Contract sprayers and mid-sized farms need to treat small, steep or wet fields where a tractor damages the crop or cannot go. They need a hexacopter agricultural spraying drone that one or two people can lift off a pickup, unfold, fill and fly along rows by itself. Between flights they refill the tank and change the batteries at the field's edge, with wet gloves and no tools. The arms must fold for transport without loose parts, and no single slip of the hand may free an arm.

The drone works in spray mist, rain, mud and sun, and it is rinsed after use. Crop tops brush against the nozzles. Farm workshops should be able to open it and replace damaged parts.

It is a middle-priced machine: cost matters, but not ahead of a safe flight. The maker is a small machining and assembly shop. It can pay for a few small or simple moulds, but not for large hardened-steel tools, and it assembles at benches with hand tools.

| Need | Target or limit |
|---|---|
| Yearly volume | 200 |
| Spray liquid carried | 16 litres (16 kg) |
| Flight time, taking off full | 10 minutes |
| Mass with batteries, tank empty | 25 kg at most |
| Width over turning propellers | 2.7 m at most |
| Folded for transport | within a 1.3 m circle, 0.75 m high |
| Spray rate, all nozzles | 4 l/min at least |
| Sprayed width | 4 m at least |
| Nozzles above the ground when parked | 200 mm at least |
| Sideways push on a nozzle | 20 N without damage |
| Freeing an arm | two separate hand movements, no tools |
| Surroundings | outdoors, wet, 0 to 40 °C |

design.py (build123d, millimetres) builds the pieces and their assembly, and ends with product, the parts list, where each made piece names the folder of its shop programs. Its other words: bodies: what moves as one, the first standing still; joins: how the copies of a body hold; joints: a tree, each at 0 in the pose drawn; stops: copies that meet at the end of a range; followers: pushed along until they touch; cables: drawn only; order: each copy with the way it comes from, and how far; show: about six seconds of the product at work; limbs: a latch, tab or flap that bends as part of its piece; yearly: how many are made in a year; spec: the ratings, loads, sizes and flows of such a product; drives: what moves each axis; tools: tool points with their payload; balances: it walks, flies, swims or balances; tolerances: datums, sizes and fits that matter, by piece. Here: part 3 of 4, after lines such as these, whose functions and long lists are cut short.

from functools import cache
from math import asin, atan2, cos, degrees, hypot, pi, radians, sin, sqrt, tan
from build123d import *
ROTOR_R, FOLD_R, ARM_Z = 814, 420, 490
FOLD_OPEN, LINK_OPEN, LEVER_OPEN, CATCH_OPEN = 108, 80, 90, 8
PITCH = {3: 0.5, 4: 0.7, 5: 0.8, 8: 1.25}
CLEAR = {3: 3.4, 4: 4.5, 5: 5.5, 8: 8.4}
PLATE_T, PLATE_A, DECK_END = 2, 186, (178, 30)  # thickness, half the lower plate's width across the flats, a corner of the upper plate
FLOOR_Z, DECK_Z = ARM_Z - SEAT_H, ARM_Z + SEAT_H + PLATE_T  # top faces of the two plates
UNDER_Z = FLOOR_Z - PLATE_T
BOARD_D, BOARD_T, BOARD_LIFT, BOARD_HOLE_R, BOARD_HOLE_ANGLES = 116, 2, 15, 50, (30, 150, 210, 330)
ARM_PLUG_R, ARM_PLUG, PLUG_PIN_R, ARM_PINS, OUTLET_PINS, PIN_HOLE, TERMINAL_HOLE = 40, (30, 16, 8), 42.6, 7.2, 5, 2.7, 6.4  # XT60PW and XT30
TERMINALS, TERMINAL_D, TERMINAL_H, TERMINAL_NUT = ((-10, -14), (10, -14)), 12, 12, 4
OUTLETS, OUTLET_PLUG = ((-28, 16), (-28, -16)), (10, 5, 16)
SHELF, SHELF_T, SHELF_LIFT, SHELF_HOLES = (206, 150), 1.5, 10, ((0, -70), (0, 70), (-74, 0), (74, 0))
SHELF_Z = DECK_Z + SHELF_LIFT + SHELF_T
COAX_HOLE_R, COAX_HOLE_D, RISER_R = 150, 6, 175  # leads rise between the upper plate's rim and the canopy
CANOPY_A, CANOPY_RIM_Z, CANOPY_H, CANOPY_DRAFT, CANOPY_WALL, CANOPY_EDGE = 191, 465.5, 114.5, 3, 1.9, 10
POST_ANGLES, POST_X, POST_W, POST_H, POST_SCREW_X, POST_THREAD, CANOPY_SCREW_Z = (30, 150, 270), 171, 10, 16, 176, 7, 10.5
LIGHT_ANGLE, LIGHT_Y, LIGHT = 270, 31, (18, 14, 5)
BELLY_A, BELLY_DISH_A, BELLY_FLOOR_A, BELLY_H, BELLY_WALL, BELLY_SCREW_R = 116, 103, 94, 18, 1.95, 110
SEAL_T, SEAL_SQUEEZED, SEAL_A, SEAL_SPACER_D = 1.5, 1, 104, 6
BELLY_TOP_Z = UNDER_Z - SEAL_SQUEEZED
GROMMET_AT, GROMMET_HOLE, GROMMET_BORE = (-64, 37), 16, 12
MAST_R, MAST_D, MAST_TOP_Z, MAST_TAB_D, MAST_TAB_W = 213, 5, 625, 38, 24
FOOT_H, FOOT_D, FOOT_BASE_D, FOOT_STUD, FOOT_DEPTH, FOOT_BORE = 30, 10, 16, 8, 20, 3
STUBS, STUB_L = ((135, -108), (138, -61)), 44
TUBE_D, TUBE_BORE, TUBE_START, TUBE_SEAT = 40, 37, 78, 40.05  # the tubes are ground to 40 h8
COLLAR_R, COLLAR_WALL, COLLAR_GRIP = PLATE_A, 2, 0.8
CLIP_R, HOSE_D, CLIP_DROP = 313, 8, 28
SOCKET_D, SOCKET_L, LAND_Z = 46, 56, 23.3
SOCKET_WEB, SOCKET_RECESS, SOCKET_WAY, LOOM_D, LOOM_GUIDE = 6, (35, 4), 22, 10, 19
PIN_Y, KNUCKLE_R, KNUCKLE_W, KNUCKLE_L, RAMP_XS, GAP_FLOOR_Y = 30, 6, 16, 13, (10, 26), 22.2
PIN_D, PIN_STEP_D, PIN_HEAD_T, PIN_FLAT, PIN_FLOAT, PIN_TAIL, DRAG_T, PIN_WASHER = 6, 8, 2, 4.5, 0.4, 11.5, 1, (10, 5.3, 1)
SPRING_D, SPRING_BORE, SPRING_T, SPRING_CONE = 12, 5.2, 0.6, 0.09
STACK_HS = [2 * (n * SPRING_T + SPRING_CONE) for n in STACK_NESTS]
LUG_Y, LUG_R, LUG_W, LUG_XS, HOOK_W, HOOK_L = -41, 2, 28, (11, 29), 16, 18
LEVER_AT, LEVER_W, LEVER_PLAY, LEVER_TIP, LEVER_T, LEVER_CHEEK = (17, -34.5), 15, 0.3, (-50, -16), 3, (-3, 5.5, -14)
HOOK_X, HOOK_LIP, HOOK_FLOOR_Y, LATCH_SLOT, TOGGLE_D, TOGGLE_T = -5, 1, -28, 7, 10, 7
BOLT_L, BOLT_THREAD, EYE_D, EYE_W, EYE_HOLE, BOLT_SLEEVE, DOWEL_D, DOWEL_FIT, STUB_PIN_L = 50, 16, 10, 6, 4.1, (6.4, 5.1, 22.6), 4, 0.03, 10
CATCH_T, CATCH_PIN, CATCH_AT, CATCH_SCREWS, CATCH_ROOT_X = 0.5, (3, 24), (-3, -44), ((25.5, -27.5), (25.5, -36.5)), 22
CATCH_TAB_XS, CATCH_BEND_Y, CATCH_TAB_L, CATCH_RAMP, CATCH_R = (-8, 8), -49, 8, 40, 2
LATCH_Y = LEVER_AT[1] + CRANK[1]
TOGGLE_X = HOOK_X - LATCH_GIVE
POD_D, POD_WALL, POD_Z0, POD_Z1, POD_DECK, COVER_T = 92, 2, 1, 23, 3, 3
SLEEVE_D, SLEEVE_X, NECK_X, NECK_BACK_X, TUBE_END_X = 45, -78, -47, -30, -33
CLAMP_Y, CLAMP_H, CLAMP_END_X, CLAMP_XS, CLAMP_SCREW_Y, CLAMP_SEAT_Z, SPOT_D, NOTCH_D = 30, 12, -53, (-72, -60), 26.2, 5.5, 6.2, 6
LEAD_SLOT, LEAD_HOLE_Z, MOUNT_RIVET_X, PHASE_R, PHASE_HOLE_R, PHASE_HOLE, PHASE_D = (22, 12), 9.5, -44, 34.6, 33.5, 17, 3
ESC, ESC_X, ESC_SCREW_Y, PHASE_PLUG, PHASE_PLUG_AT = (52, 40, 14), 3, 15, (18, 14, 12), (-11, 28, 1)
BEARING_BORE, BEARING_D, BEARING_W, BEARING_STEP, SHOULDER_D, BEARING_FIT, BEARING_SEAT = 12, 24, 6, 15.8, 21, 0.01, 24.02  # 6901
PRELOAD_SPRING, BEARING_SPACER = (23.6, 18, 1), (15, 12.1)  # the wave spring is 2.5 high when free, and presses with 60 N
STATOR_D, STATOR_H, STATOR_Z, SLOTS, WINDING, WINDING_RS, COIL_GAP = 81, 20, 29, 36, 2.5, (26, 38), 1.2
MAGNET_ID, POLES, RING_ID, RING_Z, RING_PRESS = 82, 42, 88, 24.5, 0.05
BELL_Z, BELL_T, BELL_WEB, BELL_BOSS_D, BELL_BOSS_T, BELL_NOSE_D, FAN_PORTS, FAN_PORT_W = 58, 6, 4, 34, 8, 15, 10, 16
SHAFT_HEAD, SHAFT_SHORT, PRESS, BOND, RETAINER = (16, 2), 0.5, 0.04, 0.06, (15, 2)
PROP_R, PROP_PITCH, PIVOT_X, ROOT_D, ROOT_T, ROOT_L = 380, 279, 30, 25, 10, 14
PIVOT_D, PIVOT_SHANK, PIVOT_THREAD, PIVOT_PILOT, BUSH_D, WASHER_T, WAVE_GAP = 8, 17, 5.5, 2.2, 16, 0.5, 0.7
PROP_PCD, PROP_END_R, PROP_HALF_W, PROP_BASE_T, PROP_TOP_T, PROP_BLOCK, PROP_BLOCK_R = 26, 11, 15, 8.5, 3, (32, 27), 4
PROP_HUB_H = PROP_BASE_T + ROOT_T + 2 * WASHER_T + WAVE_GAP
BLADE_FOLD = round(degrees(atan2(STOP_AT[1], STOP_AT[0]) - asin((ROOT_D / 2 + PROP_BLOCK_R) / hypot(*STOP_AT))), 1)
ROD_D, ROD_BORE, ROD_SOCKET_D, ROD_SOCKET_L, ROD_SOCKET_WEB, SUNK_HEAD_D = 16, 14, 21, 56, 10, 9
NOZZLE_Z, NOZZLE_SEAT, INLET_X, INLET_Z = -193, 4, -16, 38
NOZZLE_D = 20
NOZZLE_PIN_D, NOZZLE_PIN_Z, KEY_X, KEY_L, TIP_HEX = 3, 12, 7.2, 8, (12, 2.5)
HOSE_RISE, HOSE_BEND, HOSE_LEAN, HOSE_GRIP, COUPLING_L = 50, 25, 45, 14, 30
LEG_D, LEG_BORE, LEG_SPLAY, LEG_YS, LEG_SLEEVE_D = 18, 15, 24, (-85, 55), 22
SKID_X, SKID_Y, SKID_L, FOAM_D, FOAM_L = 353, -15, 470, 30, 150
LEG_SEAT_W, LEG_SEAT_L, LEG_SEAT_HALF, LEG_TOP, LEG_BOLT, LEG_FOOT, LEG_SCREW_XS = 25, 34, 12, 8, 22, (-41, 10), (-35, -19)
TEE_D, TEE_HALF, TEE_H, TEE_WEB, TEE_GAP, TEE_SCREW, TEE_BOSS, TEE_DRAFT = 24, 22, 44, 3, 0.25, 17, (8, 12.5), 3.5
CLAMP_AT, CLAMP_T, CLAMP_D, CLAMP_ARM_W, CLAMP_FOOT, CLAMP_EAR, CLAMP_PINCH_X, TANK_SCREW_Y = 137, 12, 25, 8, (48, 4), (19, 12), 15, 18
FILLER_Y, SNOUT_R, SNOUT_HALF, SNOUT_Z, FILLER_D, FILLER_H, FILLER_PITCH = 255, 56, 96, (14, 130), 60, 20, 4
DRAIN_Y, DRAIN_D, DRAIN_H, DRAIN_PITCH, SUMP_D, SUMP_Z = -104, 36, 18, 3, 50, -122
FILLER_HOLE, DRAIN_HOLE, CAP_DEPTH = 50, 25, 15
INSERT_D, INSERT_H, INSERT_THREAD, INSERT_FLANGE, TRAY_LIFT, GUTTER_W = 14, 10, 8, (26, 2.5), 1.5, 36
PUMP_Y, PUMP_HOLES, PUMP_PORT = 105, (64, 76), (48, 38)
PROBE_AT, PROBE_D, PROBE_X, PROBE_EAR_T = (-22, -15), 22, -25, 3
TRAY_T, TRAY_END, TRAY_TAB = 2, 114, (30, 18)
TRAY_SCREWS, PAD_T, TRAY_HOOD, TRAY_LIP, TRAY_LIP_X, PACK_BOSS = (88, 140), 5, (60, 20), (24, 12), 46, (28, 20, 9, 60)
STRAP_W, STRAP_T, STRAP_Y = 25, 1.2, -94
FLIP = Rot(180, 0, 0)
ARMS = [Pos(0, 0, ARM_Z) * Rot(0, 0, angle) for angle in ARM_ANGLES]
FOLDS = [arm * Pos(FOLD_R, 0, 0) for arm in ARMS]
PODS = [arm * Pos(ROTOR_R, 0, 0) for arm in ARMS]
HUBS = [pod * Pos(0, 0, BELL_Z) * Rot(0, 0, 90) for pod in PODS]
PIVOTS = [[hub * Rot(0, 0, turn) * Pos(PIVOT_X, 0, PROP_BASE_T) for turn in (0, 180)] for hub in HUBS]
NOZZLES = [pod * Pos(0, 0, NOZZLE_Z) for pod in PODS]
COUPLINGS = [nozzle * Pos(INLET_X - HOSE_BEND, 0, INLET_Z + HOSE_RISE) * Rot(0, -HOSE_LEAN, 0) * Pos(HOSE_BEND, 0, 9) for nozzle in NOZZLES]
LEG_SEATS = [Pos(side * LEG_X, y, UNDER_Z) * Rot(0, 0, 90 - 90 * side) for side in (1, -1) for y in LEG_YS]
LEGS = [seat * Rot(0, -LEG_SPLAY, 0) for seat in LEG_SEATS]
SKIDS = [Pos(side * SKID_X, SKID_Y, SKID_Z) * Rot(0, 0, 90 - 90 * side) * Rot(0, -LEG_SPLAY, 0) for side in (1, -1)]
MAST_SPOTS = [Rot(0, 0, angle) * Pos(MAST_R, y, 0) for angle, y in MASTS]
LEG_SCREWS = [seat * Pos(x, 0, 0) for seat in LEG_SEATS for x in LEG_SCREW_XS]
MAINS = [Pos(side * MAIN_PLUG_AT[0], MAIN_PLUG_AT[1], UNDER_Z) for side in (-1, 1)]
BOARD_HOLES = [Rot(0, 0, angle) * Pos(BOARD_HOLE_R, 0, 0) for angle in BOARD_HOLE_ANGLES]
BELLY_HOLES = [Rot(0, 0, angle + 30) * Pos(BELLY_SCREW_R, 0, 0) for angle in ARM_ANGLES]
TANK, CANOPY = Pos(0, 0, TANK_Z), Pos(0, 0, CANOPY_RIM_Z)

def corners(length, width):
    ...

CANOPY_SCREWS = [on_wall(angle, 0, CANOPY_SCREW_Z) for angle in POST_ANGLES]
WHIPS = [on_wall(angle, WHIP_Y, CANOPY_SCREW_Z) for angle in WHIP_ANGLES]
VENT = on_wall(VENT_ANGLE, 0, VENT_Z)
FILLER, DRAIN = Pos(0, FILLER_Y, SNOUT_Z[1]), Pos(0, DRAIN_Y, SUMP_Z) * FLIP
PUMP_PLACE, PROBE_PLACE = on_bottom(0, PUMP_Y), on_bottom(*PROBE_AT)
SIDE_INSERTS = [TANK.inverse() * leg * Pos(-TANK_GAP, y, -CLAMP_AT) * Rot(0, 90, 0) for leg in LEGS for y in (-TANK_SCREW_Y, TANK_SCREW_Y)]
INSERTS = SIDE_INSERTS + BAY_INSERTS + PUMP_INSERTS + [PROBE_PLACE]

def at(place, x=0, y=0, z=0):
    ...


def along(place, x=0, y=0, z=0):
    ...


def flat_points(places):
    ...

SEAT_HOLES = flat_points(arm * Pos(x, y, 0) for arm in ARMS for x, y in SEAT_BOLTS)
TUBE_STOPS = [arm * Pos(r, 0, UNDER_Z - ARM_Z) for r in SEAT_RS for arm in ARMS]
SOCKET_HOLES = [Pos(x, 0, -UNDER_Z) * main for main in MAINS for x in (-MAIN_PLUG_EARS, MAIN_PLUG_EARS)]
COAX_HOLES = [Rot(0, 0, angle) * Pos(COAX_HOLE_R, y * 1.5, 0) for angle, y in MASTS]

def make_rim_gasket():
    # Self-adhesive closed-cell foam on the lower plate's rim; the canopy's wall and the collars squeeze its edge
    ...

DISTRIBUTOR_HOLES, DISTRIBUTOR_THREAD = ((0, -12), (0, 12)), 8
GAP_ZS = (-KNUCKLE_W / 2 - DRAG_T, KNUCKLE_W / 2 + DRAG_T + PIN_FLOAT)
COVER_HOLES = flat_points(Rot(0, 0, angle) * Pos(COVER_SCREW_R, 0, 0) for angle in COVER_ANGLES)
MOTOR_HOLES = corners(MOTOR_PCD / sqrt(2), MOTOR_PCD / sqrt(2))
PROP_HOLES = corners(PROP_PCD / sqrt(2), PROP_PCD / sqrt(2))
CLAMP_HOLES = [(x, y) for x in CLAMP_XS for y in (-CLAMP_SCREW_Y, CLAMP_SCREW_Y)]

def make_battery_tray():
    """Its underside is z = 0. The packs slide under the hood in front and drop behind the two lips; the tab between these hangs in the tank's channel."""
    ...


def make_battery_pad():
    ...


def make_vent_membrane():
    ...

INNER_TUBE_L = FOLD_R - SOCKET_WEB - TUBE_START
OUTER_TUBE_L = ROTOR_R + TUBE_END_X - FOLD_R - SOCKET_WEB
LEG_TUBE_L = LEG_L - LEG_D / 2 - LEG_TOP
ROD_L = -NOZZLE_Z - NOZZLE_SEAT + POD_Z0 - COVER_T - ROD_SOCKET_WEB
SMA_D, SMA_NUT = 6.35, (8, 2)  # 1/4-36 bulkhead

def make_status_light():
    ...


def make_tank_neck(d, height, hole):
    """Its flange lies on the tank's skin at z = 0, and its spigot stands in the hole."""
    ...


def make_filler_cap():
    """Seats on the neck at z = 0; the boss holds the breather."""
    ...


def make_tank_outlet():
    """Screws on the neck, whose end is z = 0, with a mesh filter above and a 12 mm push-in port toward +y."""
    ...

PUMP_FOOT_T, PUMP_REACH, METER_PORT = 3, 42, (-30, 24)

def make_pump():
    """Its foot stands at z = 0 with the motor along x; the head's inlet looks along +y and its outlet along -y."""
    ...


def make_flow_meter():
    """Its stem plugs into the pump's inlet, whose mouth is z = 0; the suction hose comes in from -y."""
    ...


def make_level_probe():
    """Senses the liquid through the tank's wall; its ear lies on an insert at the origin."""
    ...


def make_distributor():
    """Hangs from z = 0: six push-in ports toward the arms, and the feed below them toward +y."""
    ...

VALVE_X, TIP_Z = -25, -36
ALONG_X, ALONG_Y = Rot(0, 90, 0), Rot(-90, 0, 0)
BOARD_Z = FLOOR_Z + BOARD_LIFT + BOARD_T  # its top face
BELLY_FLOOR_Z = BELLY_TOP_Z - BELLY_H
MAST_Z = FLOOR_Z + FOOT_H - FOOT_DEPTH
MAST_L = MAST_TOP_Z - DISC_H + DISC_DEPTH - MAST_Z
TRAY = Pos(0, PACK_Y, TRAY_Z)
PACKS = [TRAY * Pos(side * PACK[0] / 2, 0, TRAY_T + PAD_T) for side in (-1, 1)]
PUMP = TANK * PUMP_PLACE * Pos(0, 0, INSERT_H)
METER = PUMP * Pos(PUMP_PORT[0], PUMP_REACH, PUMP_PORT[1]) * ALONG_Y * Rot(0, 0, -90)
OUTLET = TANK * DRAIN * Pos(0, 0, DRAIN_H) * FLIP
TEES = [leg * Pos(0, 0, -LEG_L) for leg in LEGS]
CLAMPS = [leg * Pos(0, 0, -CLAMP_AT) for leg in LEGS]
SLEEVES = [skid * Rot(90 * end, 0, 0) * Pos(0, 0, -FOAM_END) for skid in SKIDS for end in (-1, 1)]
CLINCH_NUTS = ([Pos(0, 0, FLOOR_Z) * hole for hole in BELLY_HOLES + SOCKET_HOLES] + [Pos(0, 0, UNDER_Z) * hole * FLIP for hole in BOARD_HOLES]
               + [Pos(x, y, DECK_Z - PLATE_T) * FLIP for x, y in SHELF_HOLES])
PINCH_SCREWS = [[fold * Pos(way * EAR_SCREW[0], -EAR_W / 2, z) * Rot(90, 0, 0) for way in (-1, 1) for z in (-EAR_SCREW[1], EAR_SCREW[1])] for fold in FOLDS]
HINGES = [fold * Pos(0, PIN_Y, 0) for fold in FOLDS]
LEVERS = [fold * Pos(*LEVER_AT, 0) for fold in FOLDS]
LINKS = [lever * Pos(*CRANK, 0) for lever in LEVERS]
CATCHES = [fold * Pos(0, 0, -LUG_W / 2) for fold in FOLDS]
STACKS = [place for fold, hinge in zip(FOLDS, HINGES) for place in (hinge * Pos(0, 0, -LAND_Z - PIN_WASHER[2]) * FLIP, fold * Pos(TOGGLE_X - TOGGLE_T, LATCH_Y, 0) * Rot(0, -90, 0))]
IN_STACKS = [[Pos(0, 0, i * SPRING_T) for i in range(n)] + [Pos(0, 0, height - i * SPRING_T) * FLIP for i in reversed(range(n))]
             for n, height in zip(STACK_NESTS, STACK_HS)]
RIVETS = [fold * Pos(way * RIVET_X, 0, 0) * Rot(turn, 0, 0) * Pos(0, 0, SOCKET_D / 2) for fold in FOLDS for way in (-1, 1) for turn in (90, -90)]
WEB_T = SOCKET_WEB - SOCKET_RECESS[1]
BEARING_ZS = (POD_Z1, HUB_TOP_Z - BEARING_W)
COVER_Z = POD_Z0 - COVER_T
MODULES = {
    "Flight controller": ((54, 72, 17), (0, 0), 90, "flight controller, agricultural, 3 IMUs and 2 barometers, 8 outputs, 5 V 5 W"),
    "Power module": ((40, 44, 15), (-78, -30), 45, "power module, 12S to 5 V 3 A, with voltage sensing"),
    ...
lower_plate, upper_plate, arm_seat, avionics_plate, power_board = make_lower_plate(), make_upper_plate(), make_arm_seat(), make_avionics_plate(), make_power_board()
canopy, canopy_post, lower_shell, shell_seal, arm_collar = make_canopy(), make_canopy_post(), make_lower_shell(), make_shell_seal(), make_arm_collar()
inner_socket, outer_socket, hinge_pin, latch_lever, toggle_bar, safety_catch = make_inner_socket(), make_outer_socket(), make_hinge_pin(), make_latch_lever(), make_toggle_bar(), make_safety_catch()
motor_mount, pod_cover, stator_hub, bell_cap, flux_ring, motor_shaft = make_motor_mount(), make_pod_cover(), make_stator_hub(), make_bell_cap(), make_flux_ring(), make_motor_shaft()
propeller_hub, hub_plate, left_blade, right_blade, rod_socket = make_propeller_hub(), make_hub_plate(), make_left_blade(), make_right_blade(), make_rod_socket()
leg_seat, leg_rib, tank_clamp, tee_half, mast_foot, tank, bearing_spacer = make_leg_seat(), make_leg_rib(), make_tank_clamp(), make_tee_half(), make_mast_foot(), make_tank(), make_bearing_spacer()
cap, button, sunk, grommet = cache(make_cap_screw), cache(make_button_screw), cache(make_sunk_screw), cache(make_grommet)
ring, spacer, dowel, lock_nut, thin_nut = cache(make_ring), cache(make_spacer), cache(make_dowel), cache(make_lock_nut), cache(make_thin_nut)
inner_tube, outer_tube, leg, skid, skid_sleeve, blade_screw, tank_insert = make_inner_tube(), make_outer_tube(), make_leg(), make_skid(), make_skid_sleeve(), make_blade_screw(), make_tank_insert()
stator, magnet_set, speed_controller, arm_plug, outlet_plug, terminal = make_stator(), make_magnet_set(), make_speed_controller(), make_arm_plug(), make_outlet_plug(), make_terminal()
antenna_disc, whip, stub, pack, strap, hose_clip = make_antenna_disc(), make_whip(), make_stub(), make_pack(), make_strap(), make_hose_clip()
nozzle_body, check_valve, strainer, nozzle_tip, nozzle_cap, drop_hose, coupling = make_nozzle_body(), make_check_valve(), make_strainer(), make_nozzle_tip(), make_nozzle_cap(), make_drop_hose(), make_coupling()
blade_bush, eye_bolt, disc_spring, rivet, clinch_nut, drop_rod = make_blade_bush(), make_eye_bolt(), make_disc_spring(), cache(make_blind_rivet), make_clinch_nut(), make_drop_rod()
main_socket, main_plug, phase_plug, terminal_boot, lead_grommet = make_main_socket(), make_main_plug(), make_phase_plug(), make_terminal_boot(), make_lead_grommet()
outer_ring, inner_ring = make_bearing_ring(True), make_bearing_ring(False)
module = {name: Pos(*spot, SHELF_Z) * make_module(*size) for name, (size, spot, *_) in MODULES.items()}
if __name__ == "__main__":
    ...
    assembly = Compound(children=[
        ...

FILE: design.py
        *[place * FLIP * cap(4, 10) for place in [Pos(x, y, UNDER_Z) for x, y in SEAT_HOLES] + TUBE_STOPS],  # Seat screw
        *[Pos(x, y, DECK_Z) * cap(4, 10) for x, y in SEAT_HOLES[0::2] + flat_points(LEG_SCREWS)],  # Deck screw
        *[Pos(x, y, DECK_Z) * cap(4, 25) for x, y in SEAT_HOLES[1::2]],  # Seat pinch screw
        *[Pos(0, 0, FLOOR_Z) * hole * spacer(BOARD_LIFT) for hole in BOARD_HOLES],  # Board spacer
        Pos(0, 0, BOARD_Z - BOARD_T) * power_board,  # Power board-1
        *[Pos(0, 0, BOARD_Z) * hole * button(3, 8) for hole in BOARD_HOLES],  # Board screw
        *[arm * Pos(ARM_PLUG_R, 0, BOARD_Z - ARM_Z) * arm_plug for arm in ARMS],  # Arm plug
        *[Pos(x, y, BOARD_Z) * outlet_plug for x, y in OUTLETS],  # Outlet plug
        *[Pos(x, y, BOARD_Z) * terminal for x, y in TERMINALS],  # Main terminal
        *[Pos(x, y, BOARD_Z) * terminal_boot for x, y in TERMINALS],  # Terminal boot
        *[main * main_socket for main in MAINS],  # Main socket
        *[Pos(0, 0, UNDER_Z - 3) * hole * FLIP * button(3, 8) for hole in SOCKET_HOLES],  # Socket screw
        *[main * main_plug for main in MAINS],  # Main plug
        *[Pos(x, y, DECK_Z) * spacer(SHELF_LIFT) for x, y in SHELF_HOLES],  # Avionics spacer
        Pos(0, 0, SHELF_Z - SHELF_T) * avionics_plate,  # Avionics plate-1
        *[Pos(x, y, SHELF_Z) * button(3, 8) for x, y in SHELF_HOLES],  # Avionics screw
        module["Flight controller"],  # Flight controller-1
        module["Power module"],  # Power module-1
        module["Bus hub"],  # Bus hub-1
        module["Radio receiver"],  # Radio receiver-1
        module["Positioning module"],  # Positioning module-1
        Rot(0, 0, LIGHT_ANGLE) * Pos(0, LIGHT_Y, FLOOR_Z) * make_status_light(),  # Status light-1
        *[Rot(0, 0, angle) * Pos(POST_SCREW_X, 0, FLOOR_Z) * canopy_post for angle in POST_ANGLES],  # Canopy post
        *[Rot(0, 0, angle) * Pos(POST_SCREW_X, 0, UNDER_Z) * FLIP * button(3, 8) for angle in POST_ANGLES],  # Post screw
        Pos(0, 0, FLOOR_Z) * make_rim_gasket(),  # Rim gasket-1
        CANOPY * canopy,  # Canopy-1
        CANOPY * VENT * Pos(0, 0, -CANOPY_WALL) * make_vent_membrane(),  # Vent membrane-1
        *[CANOPY * place * button(3, 8) for place in CANOPY_SCREWS],  # Canopy screw
        Pos(0, 0, UNDER_Z - SEAL_T) * shell_seal,  # Shell seal-1
        *[Pos(0, 0, BELLY_TOP_Z) * hole * ring(SEAL_SPACER_D, 3.2, SEAL_SQUEEZED) for hole in BELLY_HOLES],  # Seal spacer
        Pos(0, 0, BELLY_TOP_Z) * lower_shell,  # Lower shell-1
        *[Pos(0, 0, BELLY_TOP_Z - BELLY_WALL) * hole * FLIP * button(3, 8) for hole in BELLY_HOLES],  # Shell screw
        Pos(*GROMMET_AT, UNDER_Z) * grommet(PLATE_T),  # Plate grommet-1
        Pos(*GROMMET_AT, BELLY_FLOOR_Z) * grommet(BELLY_WALL),  # Shell grommet-1
        *[Pos(0, 0, UNDER_Z) * hole * grommet(PLATE_T, COAX_HOLE_D, 3) for hole in COAX_HOLES],  # Antenna grommet
        *[Pos(0, 0, FLOOR_Z) * spot * mast_foot for spot in MAST_SPOTS],  # Mast foot
        *[Pos(0, 0, UNDER_Z) * spot * FLIP * thin_nut(8, 13, 4) for spot in MAST_SPOTS],  # Mast nut

        *[Pos(0, 0, MAST_Z) * spot * ring(MAST_D, FOOT_BORE, MAST_L) for spot in MAST_SPOTS],  # Mast
        *[Pos(0, 0, MAST_TOP_Z) * spot * antenna_disc for spot in MAST_SPOTS[:2]],  # Heading antenna
        Pos(0, 0, MAST_TOP_Z) * MAST_SPOTS[2] * antenna_disc,  # Satellite antenna-1
        *[CANOPY * place * whip for place in WHIPS],  # Whip antenna
        *[Pos(x, y, UNDER_Z) * FLIP * stub for x, y in STUBS],  # Stub antenna
        *[place * thin_nut(SMA_D, *SMA_NUT) for place in [CANOPY * whip * Pos(0, 0, -CANOPY_WALL) * FLIP for whip in WHIPS] + [Pos(x, y, FLOOR_Z) for x, y in STUBS]],  # Antenna nut
        *[arm * Pos(TUBE_START, 0, 0) * inner_tube for arm in ARMS],  # Inner tube
        *[arm * Pos(COLLAR_R, 0, 0) * Plane.YZ.location * arm_collar for arm in ARMS],  # Arm collar
        *[arm * Pos(CLIP_R, 0, 0) * Plane.YZ.location * hose_clip for arm in ARMS],  # Hose clip
        *[fold * inner_socket for fold in FOLDS],  # Inner socket
        *[fold * outer_socket for fold in FOLDS],  # Outer socket
        *[fold * Pos(-SOCKET_WEB, 0, 0) * ALONG_X * grommet(WEB_T, SOCKET_WAY, LOOM_D) for fold in FOLDS],  # Loom seal
        *[fold * Pos(SOCKET_WEB - WEB_T, 0, 0) * ALONG_X * grommet(WEB_T, SOCKET_WAY, LOOM_GUIDE) for fold in FOLDS],  # Loom guide
        *[place * rivet(SOCKET_D) for place in RIVETS],  # Socket rivet
        *[place * cap(3, 14) for places in PINCH_SCREWS for place in places],  # Pinch screw
        *[hinge * hinge_pin for hinge in HINGES],  # Hinge pin
        *[hinge * Pos(0, 0, z) * ring(2 * KNUCKLE_R, PIN_D + 0.1, DRAG_T) for hinge in HINGES for z in (GAP_ZS[0], KNUCKLE_W / 2)],  # Drag washer
        *[hinge * Pos(0, 0, -LAND_Z) * FLIP * ring(*PIN_WASHER) for hinge in HINGES],  # Pin washer
        *[stack * place * disc_spring for i, stack in enumerate(STACKS) for place in IN_STACKS[i % 2]],  # Disc spring
        *[stack * Pos(0, 0, STACK_HS[i % 2]) * lock_nut(5) for i, stack in enumerate(STACKS)],  # Adjusting nut
        *[lever * latch_lever for lever in LEVERS],  # Latch lever
        *[lever * Pos(0, 0, z) * dowel(DOWEL_D, STUB_PIN_L) for lever in LEVERS for z in (-LUG_W / 2, LUG_W / 2 - STUB_PIN_L)],  # Lever pin
        *[link * Pos(0, 0, 0.5 - LEVER_W / 2) * dowel(DOWEL_D, LEVER_W - 1) for link in LINKS],  # Link pin
        *[link * eye_bolt for link in LINKS],  # Latch link
        *[link * Pos(-EYE_D / 2 - BOLT_SLEEVE[2], 0, 0) * ALONG_X * ring(*BOLT_SLEEVE) for link in LINKS],  # Link sleeve
        *[fold * Pos(TOGGLE_X - TOGGLE_D / 2, LATCH_Y, 0) * toggle_bar for fold in FOLDS],  # Toggle bar
        *[fold * Pos(*CATCH_AT, LEVER_W / 2) * FLIP * dowel(*CATCH_PIN) for fold in FOLDS],  # Catch pin
        *[place * safety_catch for place in CATCHES],  # Safety catch
        *[place * Pos(x, y, -CATCH_T) * FLIP * button(3, 6) for place in CATCHES for x, y in CATCH_SCREWS],  # Catch screw
        *[fold * Pos(SOCKET_WEB, 0, 0) * outer_tube for fold in FOLDS],  # Outer tube
        *[pod * motor_mount for pod in PODS],  # Motor mount
        *[pod * Pos(TUBE_END_X, 0, LEAD_HOLE_Z) * Plane.YZ.location * lead_grommet for pod in PODS],  # Lead grommet
        *[pod * Pos(0, -PHASE_HOLE_R, POD_Z1 - POD_DECK) * grommet(POD_DECK, PHASE_HOLE, PHASE_HOLE - 2) for pod in PODS],  # Phase grommet
        *[pod * Pos(MOUNT_RIVET_X, 0, -SLEEVE_D / 2) * FLIP * rivet(SLEEVE_D) for pod in PODS],  # Mount rivet
        *[pod * Pos(x, y, CLAMP_SEAT_Z) * cap(3, 12) for pod in PODS for x, y in CLAMP_HOLES],  # Mount screw
        *[pod * Pos(0, 0, POD_Z1) * stator_hub for pod in PODS],  # Stator hub
        *[pod * Pos(x, y, POD_Z1 - POD_DECK) * FLIP * cap(4, 8) for pod in PODS for x, y in MOTOR_HOLES],  # Motor screw with thread lock
        *[pod * Pos(0, 0, STATOR_Z) * stator for pod in PODS],  # Stator
        *[pod * Pos(0, 0, z) * outer_ring for pod in PODS for z in BEARING_ZS],  # Bearing outer ring
        *[pod * Pos(0, 0, z) * inner_ring for pod in PODS for z in BEARING_ZS],  # Bearing inner ring
        *[pod * Pos(0, 0, POD_Z1 + BEARING_W) * bearing_spacer for pod in PODS],  # Bearing spacer
        *[pod * Pos(0, 0, BEARING_ZS[1] - PRELOAD_SPRING[2]) * ring(*PRELOAD_SPRING) for pod in PODS],  # Preload spring
        *[pod * Pos(0, 0, BELL_Z) * motor_shaft for pod in PODS],  # Motor shaft
        *[pod * Pos(0, 0, BELL_Z) * bell_cap for pod in PODS],  # Bell cap
        *[pod * Pos(0, 0, RING_Z) * flux_ring for pod in PODS],  # Flux ring
        *[pod * Pos(0, 0, STATOR_Z) * magnet_set for pod in PODS],  # Rotor magnets
        *[pod * Pos(0, 0, POD_Z1 - RETAINER[1]) * ring(RETAINER[0], 5.3, RETAINER[1]) for pod in PODS],  # Shaft washer
        *[pod * Pos(0, 0, POD_Z1 - RETAINER[1]) * FLIP * button(5, 10) for pod in PODS],  # Shaft screw with thread lock
        *[pod * Pos(0, 0, POD_Z0) * speed_controller for pod in PODS],  # Speed controller
        *[pod * Pos(0, 0, POD_Z0) * Pos(*PHASE_PLUG_AT) * phase_plug for pod in PODS],  # Phase plug
        *[pod * Pos(0, 0, COVER_Z) * pod_cover for pod in PODS],  # Pod cover
        *[pod * Pos(x, y, COVER_Z) * FLIP * button(3, 8) for pod in PODS for x, y in COVER_HOLES + [(0, -ESC_SCREW_Y), (0, ESC_SCREW_Y)]],  # Cover screw with thread lock
        *[hub * propeller_hub for hub in HUBS],  # Propeller hub
        *[hub * Pos(0, 0, PROP_HUB_H) * hub_plate for hub in HUBS],  # Hub plate
        *[hub * Pos(x, y, PROP_HUB_H + PROP_TOP_T) * cap(3, 30) for hub in HUBS for x, y in PROP_HOLES],  # Hub screw with thread lock
        *[pivot * Pos(0, 0, WASHER_T + ROOT_T / 2) * right_blade for pair in PIVOTS[0::2] for pivot in pair],  # Clockwise blade
        *[pivot * Pos(0, 0, WASHER_T + ROOT_T / 2) * left_blade for pair in PIVOTS[1::2] for pivot in pair],  # Anticlockwise blade
        *[pivot * Pos(0, 0, z) * ring(2 * PROP_END_R - 2, PIVOT_D + 0.2, WASHER_T) for pair in PIVOTS for pivot in pair for z in (0, WASHER_T + ROOT_T)],  # Friction washer
        *[pivot * Pos(0, 0, WASHER_T + ROOT_T / 2) * blade_bush for pair in PIVOTS for pivot in pair],  # Blade bush
        *[pivot * Pos(0, 0, 2 * WASHER_T + ROOT_T) * ring(BUSH_D, CLEAR[PIVOT_D], WAVE_GAP) for pair in PIVOTS for pivot in pair],  # Wave washer
        *[pivot * Pos(0, 0, -PIVOT_PILOT) * blade_screw for pair in PIVOTS for pivot in pair],  # Blade screw with thread lock
        *[pod * Pos(0, 0, COVER_Z) * rod_socket for pod in PODS],  # Rod socket
        *[pod * Pos(KEY_X, 0, POD_Z0 - KEY_L) * ring(NOZZLE_PIN_D + PRESS, 0.6 * NOZZLE_PIN_D, KEY_L) for pod in PODS],  # Key pin
        *[pod * Pos(0, 0, POD_Z0) * sunk(4, 12) for pod in PODS],  # Rod screw with thread lock
        *[nozzle * Pos(0, 0, NOZZLE_SEAT) * drop_rod for nozzle in NOZZLES],  # Drop rod
        *[nozzle * Pos(0, -NOZZLE_D / 2, NOZZLE_PIN_Z) * ALONG_Y * ring(NOZZLE_PIN_D + PRESS, 0.6 * NOZZLE_PIN_D, NOZZLE_D) for nozzle in NOZZLES],  # Nozzle pin
        *[nozzle * nozzle_body for nozzle in NOZZLES],  # Nozzle body
        *[nozzle * Pos(VALVE_X, 0, 0) * Rot(0, -90, 0) * check_valve for nozzle in NOZZLES],  # Check valve
        *[nozzle * Pos(0, 0, TIP_Z + TIP_HEX[1]) * strainer for nozzle in NOZZLES],  # Strainer
        *[Pos(*at(nozzle, z=TIP_Z)) * nozzle_tip for nozzle in NOZZLES],  # Nozzle tip
        *[nozzle * Pos(0, 0, TIP_Z) * nozzle_cap for nozzle in NOZZLES],  # Nozzle cap
        *[nozzle * Pos(INLET_X, 0, INLET_Z) * drop_hose for nozzle in NOZZLES],  # Drop hose
        *[place * coupling for place in COUPLINGS],  # Hose coupling
        *[place * Pos(0, 0, z) * ring(13, HOSE_D, 4) for place in COUPLINGS for z in (-4, COUPLING_L)],  # Release collar
        *[seat * leg_seat for seat in LEG_SEATS],  # Leg seat
        *[seat * Pos(0, 0, PLATE_T) * leg_rib for seat in LEG_SEATS],  # Leg rib
        *[place * Pos(0, 0, -LEG_FOOT[1]) * FLIP * cap(4, 20) for place in LEG_SCREWS],  # Leg seat screw
        *[place * leg for place in LEGS],  # Leg
        *[place * Pos(0, -LEG_SEAT_W / 2, -LEG_BOLT) * Rot(90, 0, 0) * cap(3, 30) for place in LEGS],  # Leg bolt
        *[place * Pos(0, LEG_SEAT_W / 2, -LEG_BOLT) * ALONG_Y * lock_nut(3) for place in LEGS],  # Leg nut
        *[place * Pos(0, 0, CLAMP_T / 2) * ring(LEG_SLEEVE_D, LEG_D + 0.2, CLAMP_AT - CLAMP_T / 2 - LEG_SEAT_L) for place in CLAMPS],  # Leg sleeve
        *[place * tank_clamp for place in CLAMPS],  # Tank clamp
        *[place * Pos(CLAMP_PINCH_X, -CLAMP_EAR[1] / 2, 0) * Rot(90, 0, 0) * cap(3, 12) for place in CLAMPS],  # Clamp screw
        *[place * Rot(0, 0, turn) * tee_half for place in TEES for turn in (0, 180)],  # Tee half
        *[place * Pos(TEE_GAP + TEE_WEB, y, TEE_SCREW) * ALONG_X * cap(3, 12) for place in TEES for y in (-TEE_SCREW, TEE_SCREW)],  # Tee screw
        *[place * Pos(-TEE_GAP - TEE_WEB, y, TEE_SCREW) * Rot(0, -90, 0) * lock_nut(3) for place in TEES for y in (-TEE_SCREW, TEE_SCREW)],  # Tee nut
        *[place * skid for place in SKIDS],  # Skid
        *[place * Pos(TEE_BOSS[1], 0, 0) * ALONG_X * cap(3, 30) for place in TEES],  # Skid bolt
        *[place * Pos(-TEE_BOSS[1], 0, 0) * Rot(0, -90, 0) * lock_nut(3) for place in TEES],  # Skid nut
        *[place * skid_sleeve for place in SLEEVES],  # Skid sleeve
        TANK * tank,  # Tank-1
        *[TANK * place * tank_insert for place in INSERTS],  # Tank insert
        *[TANK * place * Pos(0, 0, INSERT_H + CLAMP_FOOT[1]) * button(4, 10) for place in SIDE_INSERTS],  # Tank screw
        TANK * FILLER * make_tank_neck(FILLER_D, FILLER_H, FILLER_HOLE),  # Filler neck-1
        TANK * DRAIN * make_tank_neck(DRAIN_D, DRAIN_H, DRAIN_HOLE),  # Drain neck-1
        TANK * FILLER * Pos(0, 0, FILLER_H) * make_filler_cap(),  # Filler cap-1
        OUTLET * make_tank_outlet(),  # Tank outlet-1
        TANK * PROBE_PLACE * make_level_probe(),  # Level probe-1
        TANK * PROBE_PLACE * Pos(0, 0, INSERT_H + PROBE_EAR_T) * button(4, 10),  # Probe screw-1
        PUMP * make_pump(),  # Pump-1
        *[PUMP * Pos(x, y, PUMP_FOOT_T) * button(4, 10) for x, y in corners(*PUMP_HOLES)],  # Pump screw
        METER * make_flow_meter(),  # Flow meter-1
        Pos(0, 0, BELLY_FLOOR_Z) * make_distributor(),  # Distributor-1
        *[Pos(x, y, BELLY_FLOOR_Z + BELLY_WALL) * button(3, 8) for x, y in DISTRIBUTOR_HOLES],  # Distributor screw
        TRAY * make_battery_tray(),  # Battery tray-1
        *[TRAY * Pos(x, y, TRAY_T) * button(4, 8) for x, y in corners(*TRAY_SCREWS)],  # Tray screw
        TRAY * Pos(0, 0, TRAY_T) * make_battery_pad(),  # Battery pad-1
        *[place * pack for place in PACKS],  # Battery pack
        TRAY * Pos(0, STRAP_Y, 0) * strap,  # Battery strap-1
    ])


# The product
ALU, BLACK, STEEL = "aluminium 6061-T6", "black anodised", "stainless steel"
PLASTIC, CARBON, TANK_WHITE = "#1a1a1b plastic", "#242426 plastic", "#f1efe6 plastic"


def made(name, material, finish, **more):
    return {name: {"folder": name.lower().replace(" ", "_"), "material": material, "finish": finish, **more}}


def bought(name, what, finish=None, material=None, grams=None, **more):
    given = {"finish": finish, "material": material, "grams": grams}
    return {name: {"bought": what, **{key: value for key, value in given.items() if value}, **more}}


def screws(kind, *names):
    return {name: {"bought": kind, "finish": "blackened steel"} for name in names}


def thread(d, start, end, male=False, pitch=None):
    return {"male": male, "d": d, "pitch": pitch or PITCH[d], "from": list(start), "to": list(end)}


def carbon_tube(name, outer, inner, length, note=""):
    return bought(name, f"carbon fibre tube {outer:g} x {inner:g} x {length:.0f}{note}", CARBON, "carbon fibre", round(pi / 4 * (outer ** 2 - inner ** 2) * length * 0.00155, 1))


def spacer_piece(name, length):
    return bought(name, f"hexagon spacer M3 x {length}, male-female", "aluminium", ALU, 1, threads=[thread(3, (0, 0, 0), (0, 0, -5), True), thread(3, (0, 0, length), (0, 0, length - 7))])


def neck_piece(name, d, height, pitch, grams):
    return bought(name, f"spin-weld tank neck, {d} mm thread", TANK_WHITE, "HDPE", grams, threads=[thread(d, (0, 0, height), (0, 0, 2), True, pitch)])


SMA_THREAD = [thread(SMA_D, (0, 0, 0), (0, 0, -7), True, 0.706)]
NOZZLE, TIP = "nozzle body with diaphragm check valve, 0.7 bar", "ceramic flat-fan tip with its strainer, 110 degrees, 0.8 l/min at 3 bar"
MOTOR = "frameless brushless outrunner motor 8120, wound stator of 36 slots and ring of 42 magnets, 100 KV 48 V 2800 W, sensorless"
COUPLING, MAIN_PAIR = "straight push-in coupling for 8 mm hose", "latching anti-spark connector pair with flange gasket, 8 mm contacts, 180 A, 350 A peak"
PIECES = {
    **made("Lower plate", "aluminium 7075-T6", BLACK), **made("Upper plate", "aluminium 7075-T6", BLACK), **made("Arm seat", ALU, BLACK), **made("Avionics plate", ALU, BLACK),
    **made("Power board", "FR4", "green plastic"), **made("Canopy post", ALU, BLACK), **made("Canopy", "ASA", "#f0f0f2 plastic"), **made("Lower shell", "ASA", "#f0f0f2 plastic"),
    **made("Shell seal", "foam", "black rubber"), **made("Arm collar", "TPU", PLASTIC), **made("Inner socket", ALU, BLACK), **made("Outer socket", ALU, BLACK),
    **made("Hinge pin", "stainless steel 303", STEEL, threads=[thread(5, (0, 0, -LAND_Z - 1), (0, 0, -LAND_Z - PIN_TAIL), True)]), **made("Latch lever", ALU, BLACK),
    **made("Toggle bar", "stainless steel 303", "blackened steel"), **made("Safety catch", "stainless spring steel 301", "blackened steel"), **made("Rim gasket", "foam", "black rubber"),
    **made("Leg rib", ALU, BLACK), **made("Blade bush", "aluminium 7075-T6", BLACK), **made("Bearing spacer", "stainless steel 304", STEEL),
    **made("Motor mount", ALU, BLACK), **made("Pod cover", ALU, BLACK), **made("Stator hub", ALU, "aluminium"), **made("Bell cap", ALU, BLACK),
    **made("Flux ring", "mild steel S235", "#1c1c1e paint"), **made("Motor shaft", "stainless steel 420", STEEL), **made("Propeller hub", ALU, BLACK), **made("Hub plate", ALU, BLACK),
    **made("Clockwise blade", "PA6-GF30", "#2b2b2d plastic"), **made("Anticlockwise blade", "PA6-GF30", "#2b2b2d plastic"),
    **made("Rod socket", ALU, BLACK), **made("Leg seat", ALU, BLACK), **made("Tank clamp", ALU, BLACK), **made("Tee half", "PA6-GF30", PLASTIC),
    **made("Mast foot", ALU, BLACK, threads=[thread(8, (0, 0, -2), (0, 0, -FOOT_STUD), True)]),
    **made("Tank", "HDPE", TANK_WHITE), **made("Battery tray", "aluminium 5052-H32", BLACK), **made("Battery pad", "foam", "black rubber"),
    # Screws have a black zinc-flake coat. Those without a lock nut go in with thread lock, or with a nylon patch where they touch ASA or acetal
    **screws("ISO4762 M4x10", "Seat screw", "Deck screw"), **screws("ISO4762 M4x25", "Seat pinch screw"), **screws("ISO4762 M4x20", "Leg seat screw"), **screws("ISO7380 M3x6", "Catch screw"),
    **screws("ISO7040 M5", "Adjusting nut"), **screws("ISO10511 M3", "Leg nut", "Tee nut", "Skid nut"), **screws("ISO4035 M8", "Mast nut"),
    **screws("ISO7380 M3x8", "Socket screw", "Avionics screw", "Shell screw", "Distributor screw", "Board screw", "Post screw", "Canopy screw", "Cover screw with thread lock"),
    **screws("ISO7380 M4x10", "Pump screw", "Tank screw", "Probe screw"), **screws("ISO7380 M4x8", "Tray screw"), **screws("ISO7380 M5x10", "Shaft screw with thread lock"),
    **screws("ISO4762 M3x12", "Clamp screw", "Mount screw", "Tee screw"), **screws("ISO4762 M3x14", "Pinch screw"),
    **screws("ISO4762 M3x30", "Hub screw with thread lock", "Leg bolt", "Skid bolt"),
    **screws("ISO4762 M4x8", "Motor screw with thread lock"), **screws("ISO10642 M4x12", "Rod screw with thread lock"),
    **bought("Clinch nut", "CLINCH M3", STEEL), **bought("Seal spacer", f"spacer washer 3.2 x {SEAL_SPACER_D} x {SEAL_SQUEEZED}", STEEL, "stainless steel 304", 0.16),
    **bought("Nozzle pin", f"spring pin ISO 8752 {NOZZLE_PIN_D} x {NOZZLE_D}", STEEL, "stainless spring steel 301", 0.7),
    **bought("Key pin", f"spring pin ISO 8752 {NOZZLE_PIN_D} x {KEY_L}", STEEL, "stainless spring steel 301", 0.3),
    **bought("Link pin", f"hardened dowel pin ISO 8734 {DOWEL_D} x {LEVER_W - 1}, martensitic stainless", STEEL, "stainless steel 420", 1.4),
    **bought("Lever pin", f"hardened dowel pin ISO 8734 {DOWEL_D} x {STUB_PIN_L}, martensitic stainless", STEEL, "stainless steel 420", 1), **bought("Catch pin", "ISO2338 {}x{}".format(*CATCH_PIN), STEEL),
    **bought("Latch link", f"eye bolt GB 798 M5 x {BOLT_L}, A4-70", STEEL, "stainless steel 316", 10, threads=[thread(5, (BOLT_THREAD - BOLT_L, 0, 0), (-BOLT_L, 0, 0), True)]),
    **bought("Link sleeve", "spacer tube {} x {} x {}".format(*BOLT_SLEEVE), STEEL, "stainless steel 304", 2), **bought("Pin washer", "ISO7089 M5", STEEL),
    **bought("Disc spring", f"disc spring {SPRING_D} x {SPRING_BORE} x {SPRING_T}, 0.95 high when free", STEEL, "stainless spring steel 301", 0.43),
    **bought("Drag washer", "phenolic friction washer 6.1 x 12 x 1", "#3a2a1c plastic", "phenolic laminate", 0.12),
    **{name: {"bought": "sealed blind rivet ISO 16585 3.2 x 10, A2, black", "finish": "blackened steel", "material": "stainless steel 304", "grams": 0.6, "set": True} for name in ("Socket rivet", "Mount rivet")},
    **bought("Preload spring", "bearing wave spring 18 x 23.6, 2.5 high when free, 60 N at 1", STEEL, "stainless spring steel 301", 0.4),
    **bought("Wave washer", "three-wave spring washer 8.4 x 16 x 0.2, 1.1 high when free, 60 N at 0.7", STEEL, "stainless spring steel 301", 0.25),
    **bought("Bearing outer ring", "BEARING 6901"), **bought("Bearing inner ring", "BEARING 6901"),
    **bought("Shaft washer", "heavy washer DIN 7349 M5", STEEL, "stainless steel 304", 2.4),
    **bought("Friction washer", "PTFE friction washer 8.2 x 20 x 0.5", "white plastic", "PTFE", 0.3),
    **bought("Blade screw with thread lock", f"propeller shoulder bolt, shank {PIVOT_D} x {PIVOT_SHANK}, M5", "blackened steel", "alloy steel 42CrMo4", 9,
             threads=[thread(5, (0, 0, 0), (0, 0, -PIVOT_THREAD), True)]),
    **spacer_piece("Board spacer", BOARD_LIFT), **spacer_piece("Avionics spacer", SHELF_LIFT),
    **carbon_tube("Inner tube", TUBE_D, TUBE_BORE, INNER_TUBE_L, ", ground h8, cross-drilled"), **carbon_tube("Outer tube", TUBE_D, TUBE_BORE, OUTER_TUBE_L, ", ground h8, cross-drilled"),
    **carbon_tube("Leg", LEG_D, LEG_BORE, LEG_TUBE_L, ", cross-drilled"), **carbon_tube("Skid", LEG_D, LEG_BORE, SKID_L, ", cross-drilled"),
    **carbon_tube("Leg sleeve", LEG_SLEEVE_D, LEG_D + 0.2, CLAMP_AT - CLAMP_T / 2 - LEG_SEAT_L), **carbon_tube("Drop rod", ROD_D, ROD_BORE, ROD_L, ", cross-drilled"), **carbon_tube("Mast", MAST_D, FOOT_BORE, MAST_L),
    **bought("Skid sleeve", "foam end sleeve for 18 mm tube, 30 x 150", "black rubber", "foam", 14),
    **bought("Stator", MOTOR, "copper", "electrical steel M270-35A", 335),
    **bought("Rotor magnets", MOTOR, "nickel", "neodymium", 100),
    **bought("Speed controller", "potted FOC speed controller with MT60 socket, 12S 80 A", PLASTIC, ALU, 75, threads=[thread(3, (0, y, 0), (0, y, 7)) for y in (-ESC_SCREW_Y, ESC_SCREW_Y)]),
    **{name: {"bought": what, "finish": PLASTIC, "material": "ABS", "grams": grams} for name, (*_, grams, what) in MODULES.items()},
    **bought("Arm plug", "XT60PW connector pair, 60 A", "#e8b818 plastic", "PA6", 9), **bought("Outlet plug", "XT30 connector pair, 15 A", "#e8b818 plastic", "PA6", 3),
    **bought("Main terminal", "M6 board terminal with cable lug, 350 A", "brass", "brass C360", 14), **bought("Terminal boot", "insulating boot for an M6 terminal", "black rubber", "silicone", 2),
    **bought("Phase plug", "MT60 three-pole plug, 60 A", "#e8b818 plastic", "PA6", 5), **bought("Vent membrane", "self-adhesive water-repellent vent cloth 44 x 68", "#b8b8ba plastic", "fabric", 1),
    **bought("Main socket", MAIN_PAIR, PLASTIC, "PA6", 30), **bought("Main plug", MAIN_PAIR, PLASTIC, "PA6", 30),
    **bought("Status light", "status LED module 5 V 0.3 W", "#9a9a9c plastic", "PC", 4),
    **bought("Heading antenna", "RTK antenna, 60 mm disc", CARBON, "ASA", 32), **bought("Satellite antenna", "satellite receiver with compass, 60 mm disc, 5 V", CARBON, "ASA", 36),
    **bought("Whip antenna", "right-angle whip antenna with SMA bulkhead", PLASTIC, "TPU", 18, threads=SMA_THREAD),
    **bought("Stub antenna", "stub antenna 2.4 GHz with SMA bulkhead", PLASTIC, "TPU", 6, threads=SMA_THREAD),
    **bought("Antenna nut", "SMA bulkhead nut 1/4-36", "nickel", "brass C360", 0.4, threads=[thread(SMA_D, (0, 0, 0), (0, 0, SMA_NUT[1]), pitch=0.706)]),
    **bought("Plate grommet", "rubber grommet 12 x 16 for 2 mm", "black rubber", "rubber EPDM", 1), **bought("Shell grommet", "rubber grommet 12 x 16 for 2 mm", "black rubber", "rubber EPDM", 1),
    **bought("Antenna grommet", "rubber grommet 3 x 6 for 2 mm", "black rubber", "rubber EPDM", 0.25), **bought("Lead grommet", "oval rubber grommet for a 22 x 12 slot in 3 mm", "black rubber", "rubber EPDM", 0.5),
    **bought("Phase grommet", "rubber grommet 15 x 17 for 3 mm", "black rubber", "silicone", 0.3), **bought("Loom guide", "rubber grommet 19 x 22 for 2 mm", "black rubber", "rubber EPDM", 1),
    **bought("Loom seal", "split sealing grommet 10 x 22 for 2 mm", "black rubber", "rubber EPDM", 2),
    **bought("Battery pack", "hard-case lithium polymer battery 6S 22.2 V 22 Ah 488 Wh, with protection board, thermistor and balance socket", "#141415 plastic", "PC", 2900),
    **bought("Battery strap", "hook-and-loop strap 25 x 500", "#141415 plastic", "fabric", 12, flexible=True),
    **bought("Tank insert", "blind spin-weld boss with a moulded-in stainless M4 insert", PLASTIC, "HDPE", 4, threads=[thread(4, (0, 0, INSERT_H), (0, 0, INSERT_H - INSERT_THREAD))]),
    **neck_piece("Filler neck", FILLER_D, FILLER_H, FILLER_PITCH, 24), **neck_piece("Drain neck", DRAIN_D, DRAIN_H, DRAIN_PITCH, 12),
    **bought("Filler cap", "vented tank cap 60 mm with gasket", PLASTIC, "PP", 24, threads=[thread(FILLER_D, (0, 0, 0), (0, 0, -CAP_DEPTH), pitch=FILLER_PITCH)]),
    **bought("Tank outlet", "tank outlet with gasket, 50 mesh filter and 12 mm push-in port", PLASTIC, "PP", 32, threads=[thread(DRAIN_D, (0, 0, 0), (0, 0, CAP_DEPTH), pitch=DRAIN_PITCH)]),
    **bought("Level probe", "capacitive level sensor 5 V 0.03 W", PLASTIC, "ABS", 6),
    **bought("Pump", "brushless diaphragm pump with driver, 48 V 60 W, 5 l/min at 3 bar", PLASTIC, "PA6-GF30", 390),
    **bought("Flow meter", "turbine flow meter 0.3 to 8 l/min, 5 V", PLASTIC, "acetal (POM)", 40),
    **bought("Distributor", "six-way push-in distributor for 8 mm hose", PLASTIC, "acetal (POM)", 40, threads=[thread(3, (x, y, 0), (x, y, -DISTRIBUTOR_THREAD)) for x, y in DISTRIBUTOR_HOLES]),
    **bought("Hose clip", "tie-on hose clip, 40 mm tube to 8 mm hose", PLASTIC, "PA6", 1, flexible=True),
    **bought("Nozzle body", NOZZLE, PLASTIC, "acetal (POM)", 20, threads=[thread(16, (0, 0, TIP_Z), (0, 0, TIP_Z + 10), True, 1.5), thread(22, (VALVE_X, 0, 0), (VALVE_X + 3, 0, 0), True, 1)]),
    **bought("Check valve", NOZZLE, PLASTIC, "acetal (POM)", 12, threads=[thread(22, (0, 0, -3), (0, 0, 0), pitch=1)]),
    **bought("Strainer", TIP, STEEL, "stainless steel 316", 2), **bought("Nozzle tip", TIP, "#55551a plastic", "ceramic", 2),
    **bought("Nozzle cap", "threaded nozzle cap", "#ecec14 plastic", "acetal (POM)", 7, threads=[thread(16, (0, 0, 10), (0, 0, -3), pitch=1.5)]),
    **bought("Drop hose", "polyurethane hose 8 x 5", "clear", "TPU", 4, tube=HOSE_D),
    **bought("Hose coupling", COUPLING, PLASTIC, "acetal (POM)", 5), **bought("Release collar", COUPLING, "#18a8c0 plastic", "acetal (POM)", 0.5),
}

SIX, UP, DOWN = range(6), [0, 0, 1], [0, 0, -1]


def one(name, k):
    return f"{name}-{k + 1}"


def some(name, k, count, only=None):
    """The copies that belong to station k, where each station has count of them."""
    return [one(name, k * count + i) for i in only or range(count)]


def every(name, count):
    return some(name, 0, count)


def each(k, *names):
    return [one(name, k) for name in names]


def blades(k):
    return some(("Clockwise blade", "Anticlockwise blade")[k % 2], k // 2, 2)


def stack(k, i):
    """The disc springs and the nut of an arm's hinge (0) or latch (1)."""
    return [*some("Disc spring", k, 10, (range(4), range(4, 10))[i]), one("Adjusting nut", 2 * k + i)]


BODIES, JOINTS, STOPS, DRIVES, JOINS, LIMBS, FOLLOWERS = {"frame": ["Lower plate-1"]}, [], [], [], [], [], []

for k in SIX:
    arm, link, lever, catch, rotor, fold = (f"{word} {k + 1}" for word in ("arm", "link", "lever", "catch", "rotor", "fold"))
    BODIES[arm] = [*each(k, "Outer socket", "Loom guide", "Safety catch", "Outer tube", "Motor mount", "Mount rivet", "Lead grommet", "Phase grommet", "Stator hub", "Preload spring", "Stator",
                         "Speed controller", "Phase plug", "Pod cover", "Rod socket", "Key pin", "Rod screw with thread lock", "Drop rod",
                         "Nozzle pin", "Nozzle body", "Check valve", "Strainer", "Nozzle tip", "Nozzle cap", "Drop hose", "Hose coupling"),
                   *some("Pinch screw", k, 4, (2, 3)), *some("Socket rivet", k, 4, (2, 3)), *some("Mount screw", k, 4), *some("Motor screw with thread lock", k, 4), *some("Cover screw with thread lock", k, 5),
                   *some("Bearing outer ring", k, 2), *some("Release collar", k, 2), *some("Lever pin", k, 2), *some("Catch screw", k, 2)]
    BODIES[link], BODIES[lever] = each(k, "Latch link", "Link sleeve", "Toggle bar") + stack(k, 1), each(k, "Latch lever", "Link pin", "Catch pin")
    BODIES[rotor] = [*each(k, "Bell cap", "Motor shaft", "Bearing spacer", "Flux ring", "Rotor magnets", "Shaft washer", "Shaft screw with thread lock", "Propeller hub", "Hub plate"),
                     *some("Bearing inner ring", k, 2), *some("Hub screw with thread lock", k, 4), *some("Blade screw with thread lock", k, 2), *some("Friction washer", k, 4), *some("Wave washer", k, 2)]
    stowed = {f"blade {k + 1}a": 90, f"blade {k + 1}b": -90}
    LIMBS.append({"name": catch, "of": one("Safety catch", k), "box": [[CATCH_TAB_XS[0] - 1, 2 * LUG_Y, -CATCH_TAB_L], [CATCH_ROOT_X, 0, 1]],
                  "at": at(CATCHES[k], CATCH_ROOT_X, LATCH_Y, -CATCH_T / 2), "axis": along(ARMS[k], y=-1), "range": [0, CATCH_OPEN]})
    FOLLOWERS.append({"joint": link, "between": each(k, "Toggle bar", "Inner socket"), "pushed": True})
    JOINTS += [{"name": fold, "type": "hinge", "on": "frame", "moves": arm, "at": at(HINGES[k]), "axis": UP, "range": [0, FOLD_OPEN],
                "holds_by": [one("Drag washer", 2 * k), one("Outer socket", k)], "after": {catch: CATCH_OPEN, lever: LEVER_OPEN, **stowed}},
               {"name": lever, "type": "hinge", "on": arm, "moves": lever, "at": at(LEVERS[k]), "axis": UP, "range": [0, LEVER_OPEN],
                "holds_by": each(k, "Safety catch", "Catch pin"), "after": {catch: CATCH_OPEN}},
               {"name": link, "type": "hinge", "on": lever, "moves": link, "at": at(LINKS[k]), "axis": DOWN, "range": [0, LINK_OPEN]},
               {"name": rotor, "type": "hinge", "on": arm, "moves": rotor, "at": at(PODS[k], z=STATOR_Z), "axis": (DOWN, UP)[k % 2]}]
    for i, blade in enumerate(stowed):
        BODIES[blade] = [blades(k)[i], one("Blade bush", 2 * k + i)]
        JOINS.append([*BODIES[blade], "overmould"])
        JOINTS.append({"name": blade, "type": "hinge", "on": rotor, "moves": blade, "at": at(PIVOTS[k][i]), "axis": UP, "range": [-BLADE_FOLD, BLADE_FOLD],
                       "holds_by": [one("Friction washer", 4 * k + 2 * i + 1), blades(k)[i]]})
        STOPS += [{"joint": blade, "at": end, "between": [blades(k)[i], one("Propeller hub", k)]} for end in (-BLADE_FOLD, BLADE_FOLD)]
    STOPS += [*({"joint": fold, "at": end, "between": each(k, "Outer socket", "Inner socket")} for end in (0, FOLD_OPEN)),
              {"joint": lever, "at": 0, "between": each(k, "Latch lever", "Inner socket")}, {"joint": lever, "at": LEVER_OPEN, "between": each(k, "Latch lever", "Outer socket")}]
    DRIVES.append({"joint": rotor, "by": each(k, "Stator", "Rotor magnets"), "rated": 3, "peak": 5.5, "speed": 3900 * 6, "brake": False})
    JOINS += [[*each(k, a, b), how] for a, b, how in (
        ("Inner socket", "Inner tube", "clamp"), ("Outer socket", "Outer tube", "clamp"), ("Motor mount", "Outer tube", "clamp"), ("Hose clip", "Inner tube", "clamp"),
        ("Arm collar", "Inner tube", "press"), ("Link pin", "Latch lever", "press"), ("Catch pin", "Latch lever", "press"), ("Stator", "Stator hub", "glue"),
        ("Motor shaft", "Bell cap", "press"), ("Flux ring", "Bell cap", "press"), ("Rotor magnets", "Flux ring", "glue"), ("Drop rod", "Rod socket", "glue"),
        ("Nozzle pin", "Nozzle body", "press"), ("Nozzle pin", "Drop rod", "press"), ("Key pin", "Rod socket", "press"),
        ("Phase plug", "Speed controller", "press"),  # its three sprung contacts grip
        ("Mount rivet", "Motor mount", "stake"), ("Mount rivet", "Outer tube", "stake"),
        ("Drop hose", "Nozzle body", "press"), ("Hose coupling", "Drop hose", "press"))]  # the last two are push-in joints, with a toothed collet and an O-ring
    JOINS += [[rivet, one(f"{('Inner', 'Outer')[i // 2]} {name}", k), "stake"] for i, rivet in enumerate(some("Socket rivet", k, 4)) for name in ("socket", "tube")]
    JOINS += [[pin, one("Outer socket", k), "press"] for pin in some("Lever pin", k, 2)]
    JOINS += [[one("Bearing outer ring", 2 * k), one("Stator hub", k), "glue"]] + [[ring, one("Motor shaft", k), "press"] for ring in some("Bearing inner ring", k, 2)]
    JOINS += [[seat, one("Inner tube", k), "clamp"] for seat in some("Arm seat", k, 2)] + [[one("Arm plug", k), "Power board-1", "solder"]]
for k in range(4):
    JOINS += [[*each(k, "Tank clamp", "Leg"), "clamp"], [one("Skid sleeve", k), one("Skid", k // 2), "press"]]
    JOINS += [[half, one("Leg", k), "clamp"] for half in some("Tee half", k, 2)]
TOP_NUTS, BOARD_NUTS, DECK_NUTS = (some("Clinch nut", 0, len(CLINCH_NUTS), numbers) for numbers in (range(10), range(10, 14), range(14, 18)))
JOINS += [[nut, "Lower plate-1", "press"] for nut in TOP_NUTS + BOARD_NUTS] + [[nut, "Upper plate-1", "press"] for nut in DECK_NUTS]  # clinched
DISCS = [*every("Heading antenna", 2), "Satellite antenna-1"]
JOINS += [[one("Mast", k), other, "glue"] for k in range(3) for other in (one("Mast foot", k), DISCS[k])]
JOINS += [[part, "Power board-1", "solder"] for part in every("Outlet plug", 2) + every("Main terminal", 2)]
JOINS += [[*each(k, "Terminal boot", "Main terminal"), "press"] for k in range(2)]
JOINS += [[part, "Tank-1", "weld"] for part in ("Filler neck-1", "Drain neck-1", *every("Tank insert", len(INSERTS)))]
JOINS += [[f"{name}-1", "Avionics plate-1", "glue"] for name in MODULES]  # adhesive foam pads
JOINS += [["Status light-1", "Lower plate-1", "glue"], ["Battery pad-1", "Battery tray-1", "glue"], ["Shell seal-1", "Lower shell-1", "glue"],
          ["Rim gasket-1", "Lower plate-1", "glue"], ["Vent membrane-1", "Canopy-1", "glue"]]  # adhesive tape
JOINS += [["Flow meter-1", "Pump-1", "press"]]  # a push-in joint, with a toothed collet and an O-ring
JOINS += [[*each(k, "Main plug", "Main socket"), "snap"] for k in range(2)]
JOINS += [["Battery strap-1", other, "tie"] for other in every("Battery pack", 2) + ["Battery tray-1"]]


def put(copies, way=None, travel=40):
    return {"put": [copies] if isinstance(copies, str) else copies, **({"from": way, "travel": travel} if way else {})}


def group(name, *steps):
    return {"group": name, "steps": list(steps)}


def hinge_steps(k):
    """The fold joint with its latch, built on the bench, then clamped and riveted on both tubes.
    The latch's pins and saddle are greased. Each nut is run up to its springs and given two thirds of a turn."""
    out, back, side = along(ARMS[k], x=1), along(ARMS[k], x=-1), along(ARMS[k], y=-1)
    return [group(f"latch {k + 1}", put(one("Latch lever", k)), put(one("Catch pin", k), UP), put(one("Latch link", k), along(ARMS[k], y=1), 20), put(one("Link pin", k), UP), put(one("Link sleeve", k), back, 50)),
            group(f"hinge {k + 1}", put(one("Inner socket", k)), put(one("Loom seal", k), out, 10), put(one("Outer socket", k), out), put(one("Loom guide", k), out, 60),
                  put(some("Drag washer", k, 2), along(ARMS[k], y=1), 15), put(one("Hinge pin", k), UP, 65), *(put(part, DOWN, 15) for part in each(k, "Pin washer") + stack(k, 0)),
                  put(f"@latch {k + 1}", side, 30), put(one("Lever pin", 2 * k), DOWN, 15), put(one("Lever pin", 2 * k + 1), UP, 15),
                  *(put(part, back, 23) for part in each(k, "Toggle bar") + stack(k, 1)), put(one("Safety catch", k), DOWN, 15), put(some("Catch screw", k, 2), DOWN, 15)),
            put(one("Hose clip", k), out, 110), put(f"@hinge {k + 1}", out, 60), put(one("Outer tube", k), out, 60), put(some("Pinch screw", k, 4), side, 20),
            put(some("Socket rivet", k, 4, (0, 2)), side, 12), put(some("Socket rivet", k, 4, (1, 3)), along(ARMS[k], y=1), 12)]


def pod_steps(k):
    """Motor, speed controller and nozzle drop, built on the mount and clamped on the outer tube, with the loom drawn through the arm ahead of it.
    The bell is balanced with putty before its bearing goes on, and both bearings are pressed by their inner rings."""
    n, lean = k + 1, along(COUPLINGS[k], z=1)
    lower, upper = ([one(f"Bearing {ring} ring", 2 * k + i) for ring in ("outer", "inner")] for i in (0, 1))
    return [group(f"bell {n}", put(one("Bell cap", k)), put(one("Motor shaft", k), UP), put(one("Flux ring", k), DOWN), put(one("Rotor magnets", k), DOWN),
                  put(upper, DOWN), put(one("Bearing spacer", k), DOWN)),
            group(f"motor {n}", put(one("Stator hub", k)), put(one("Stator", k), UP, 30), put(one("Preload spring", k), UP, 15), put(f"@bell {n}", UP), put(lower, DOWN, 15),
                  put(one("Shaft washer", k), DOWN, 15), put(one("Shaft screw with thread lock", k), DOWN, 20)),
            group(f"cover {n}", put(one("Pod cover", k)), put(one("Rod socket", k), DOWN), put(one("Key pin", k), UP, 15), put(one("Rod screw with thread lock", k), UP, 20),
                  put(one("Speed controller", k), UP), put(some("Cover screw with thread lock", k, 5, (3, 4)), DOWN, 20), put(one("Phase plug", k), along(ARMS[k], x=1), 10)),
            group(f"pod {n}", put(one("Motor mount", k)), {"put": each(k, "Lead grommet"), "path": [along(ARMS[k], x=8), [0, 0, -40]]}, put(one("Phase grommet", k), UP, 10),
                  put(f"@motor {n}", UP), put(some("Motor screw with thread lock", k, 4), DOWN), put(f"@cover {n}", DOWN),
                  put(some("Cover screw with thread lock", k, 5, (0, 1, 2)), DOWN, 20), put(one("Drop rod", k), DOWN, 60)),
            put(f"@pod {n}", along(ARMS[k], x=1), 60), put(some("Mount screw", k, 4), UP, 30), put(one("Mount rivet", k), DOWN, 12),
            group(f"nozzle {n}", put(each(k, "Nozzle body", "Check valve")), put(each(k, "Strainer", "Nozzle tip"), DOWN, 30), put(one("Nozzle cap", k), DOWN, 35),
                  put(one("Drop hose", k), UP, 20), put([one("Hose coupling", k), *some("Release collar", k, 2)], lean, 20)),
            put(f"@nozzle {n}", DOWN, 30), put(one("Nozzle pin", k), along(ARMS[k], y=1), 25)]


def leg_steps(k):
    down, side = along(LEGS[k], z=-1), along(LEGS[k], y=-1)
    return [group(f"leg {k + 1}", put(one("Leg", k)), put(one("Tank clamp", k), along(LEGS[k], z=1), 150), put(one("Clamp screw", k), side, 15), put(one("Leg sleeve", k), along(LEGS[k], z=1), 140)),
            put(f"@leg {k + 1}", down), put(one("Leg bolt", k), side), put(one("Leg nut", k), along(LEGS[k], y=1), 10)]


def tee_steps(k):
    out, back = along(LEGS[k], x=1), along(LEGS[k], x=-1)
    return [put(one("Tee half", 2 * k), out, 20), put(one("Tee half", 2 * k + 1), back, 20), put(some("Tee screw", k, 2) + each(k, "Skid bolt"), out),
            put(some("Tee nut", k, 2) + each(k, "Skid nut"), back, 15)]


def over_arms(name, count, only):
    return [copy for k in SIX for copy in some(name, k, count, only)]


UNDER = along(PUMP_PLACE, z=1)
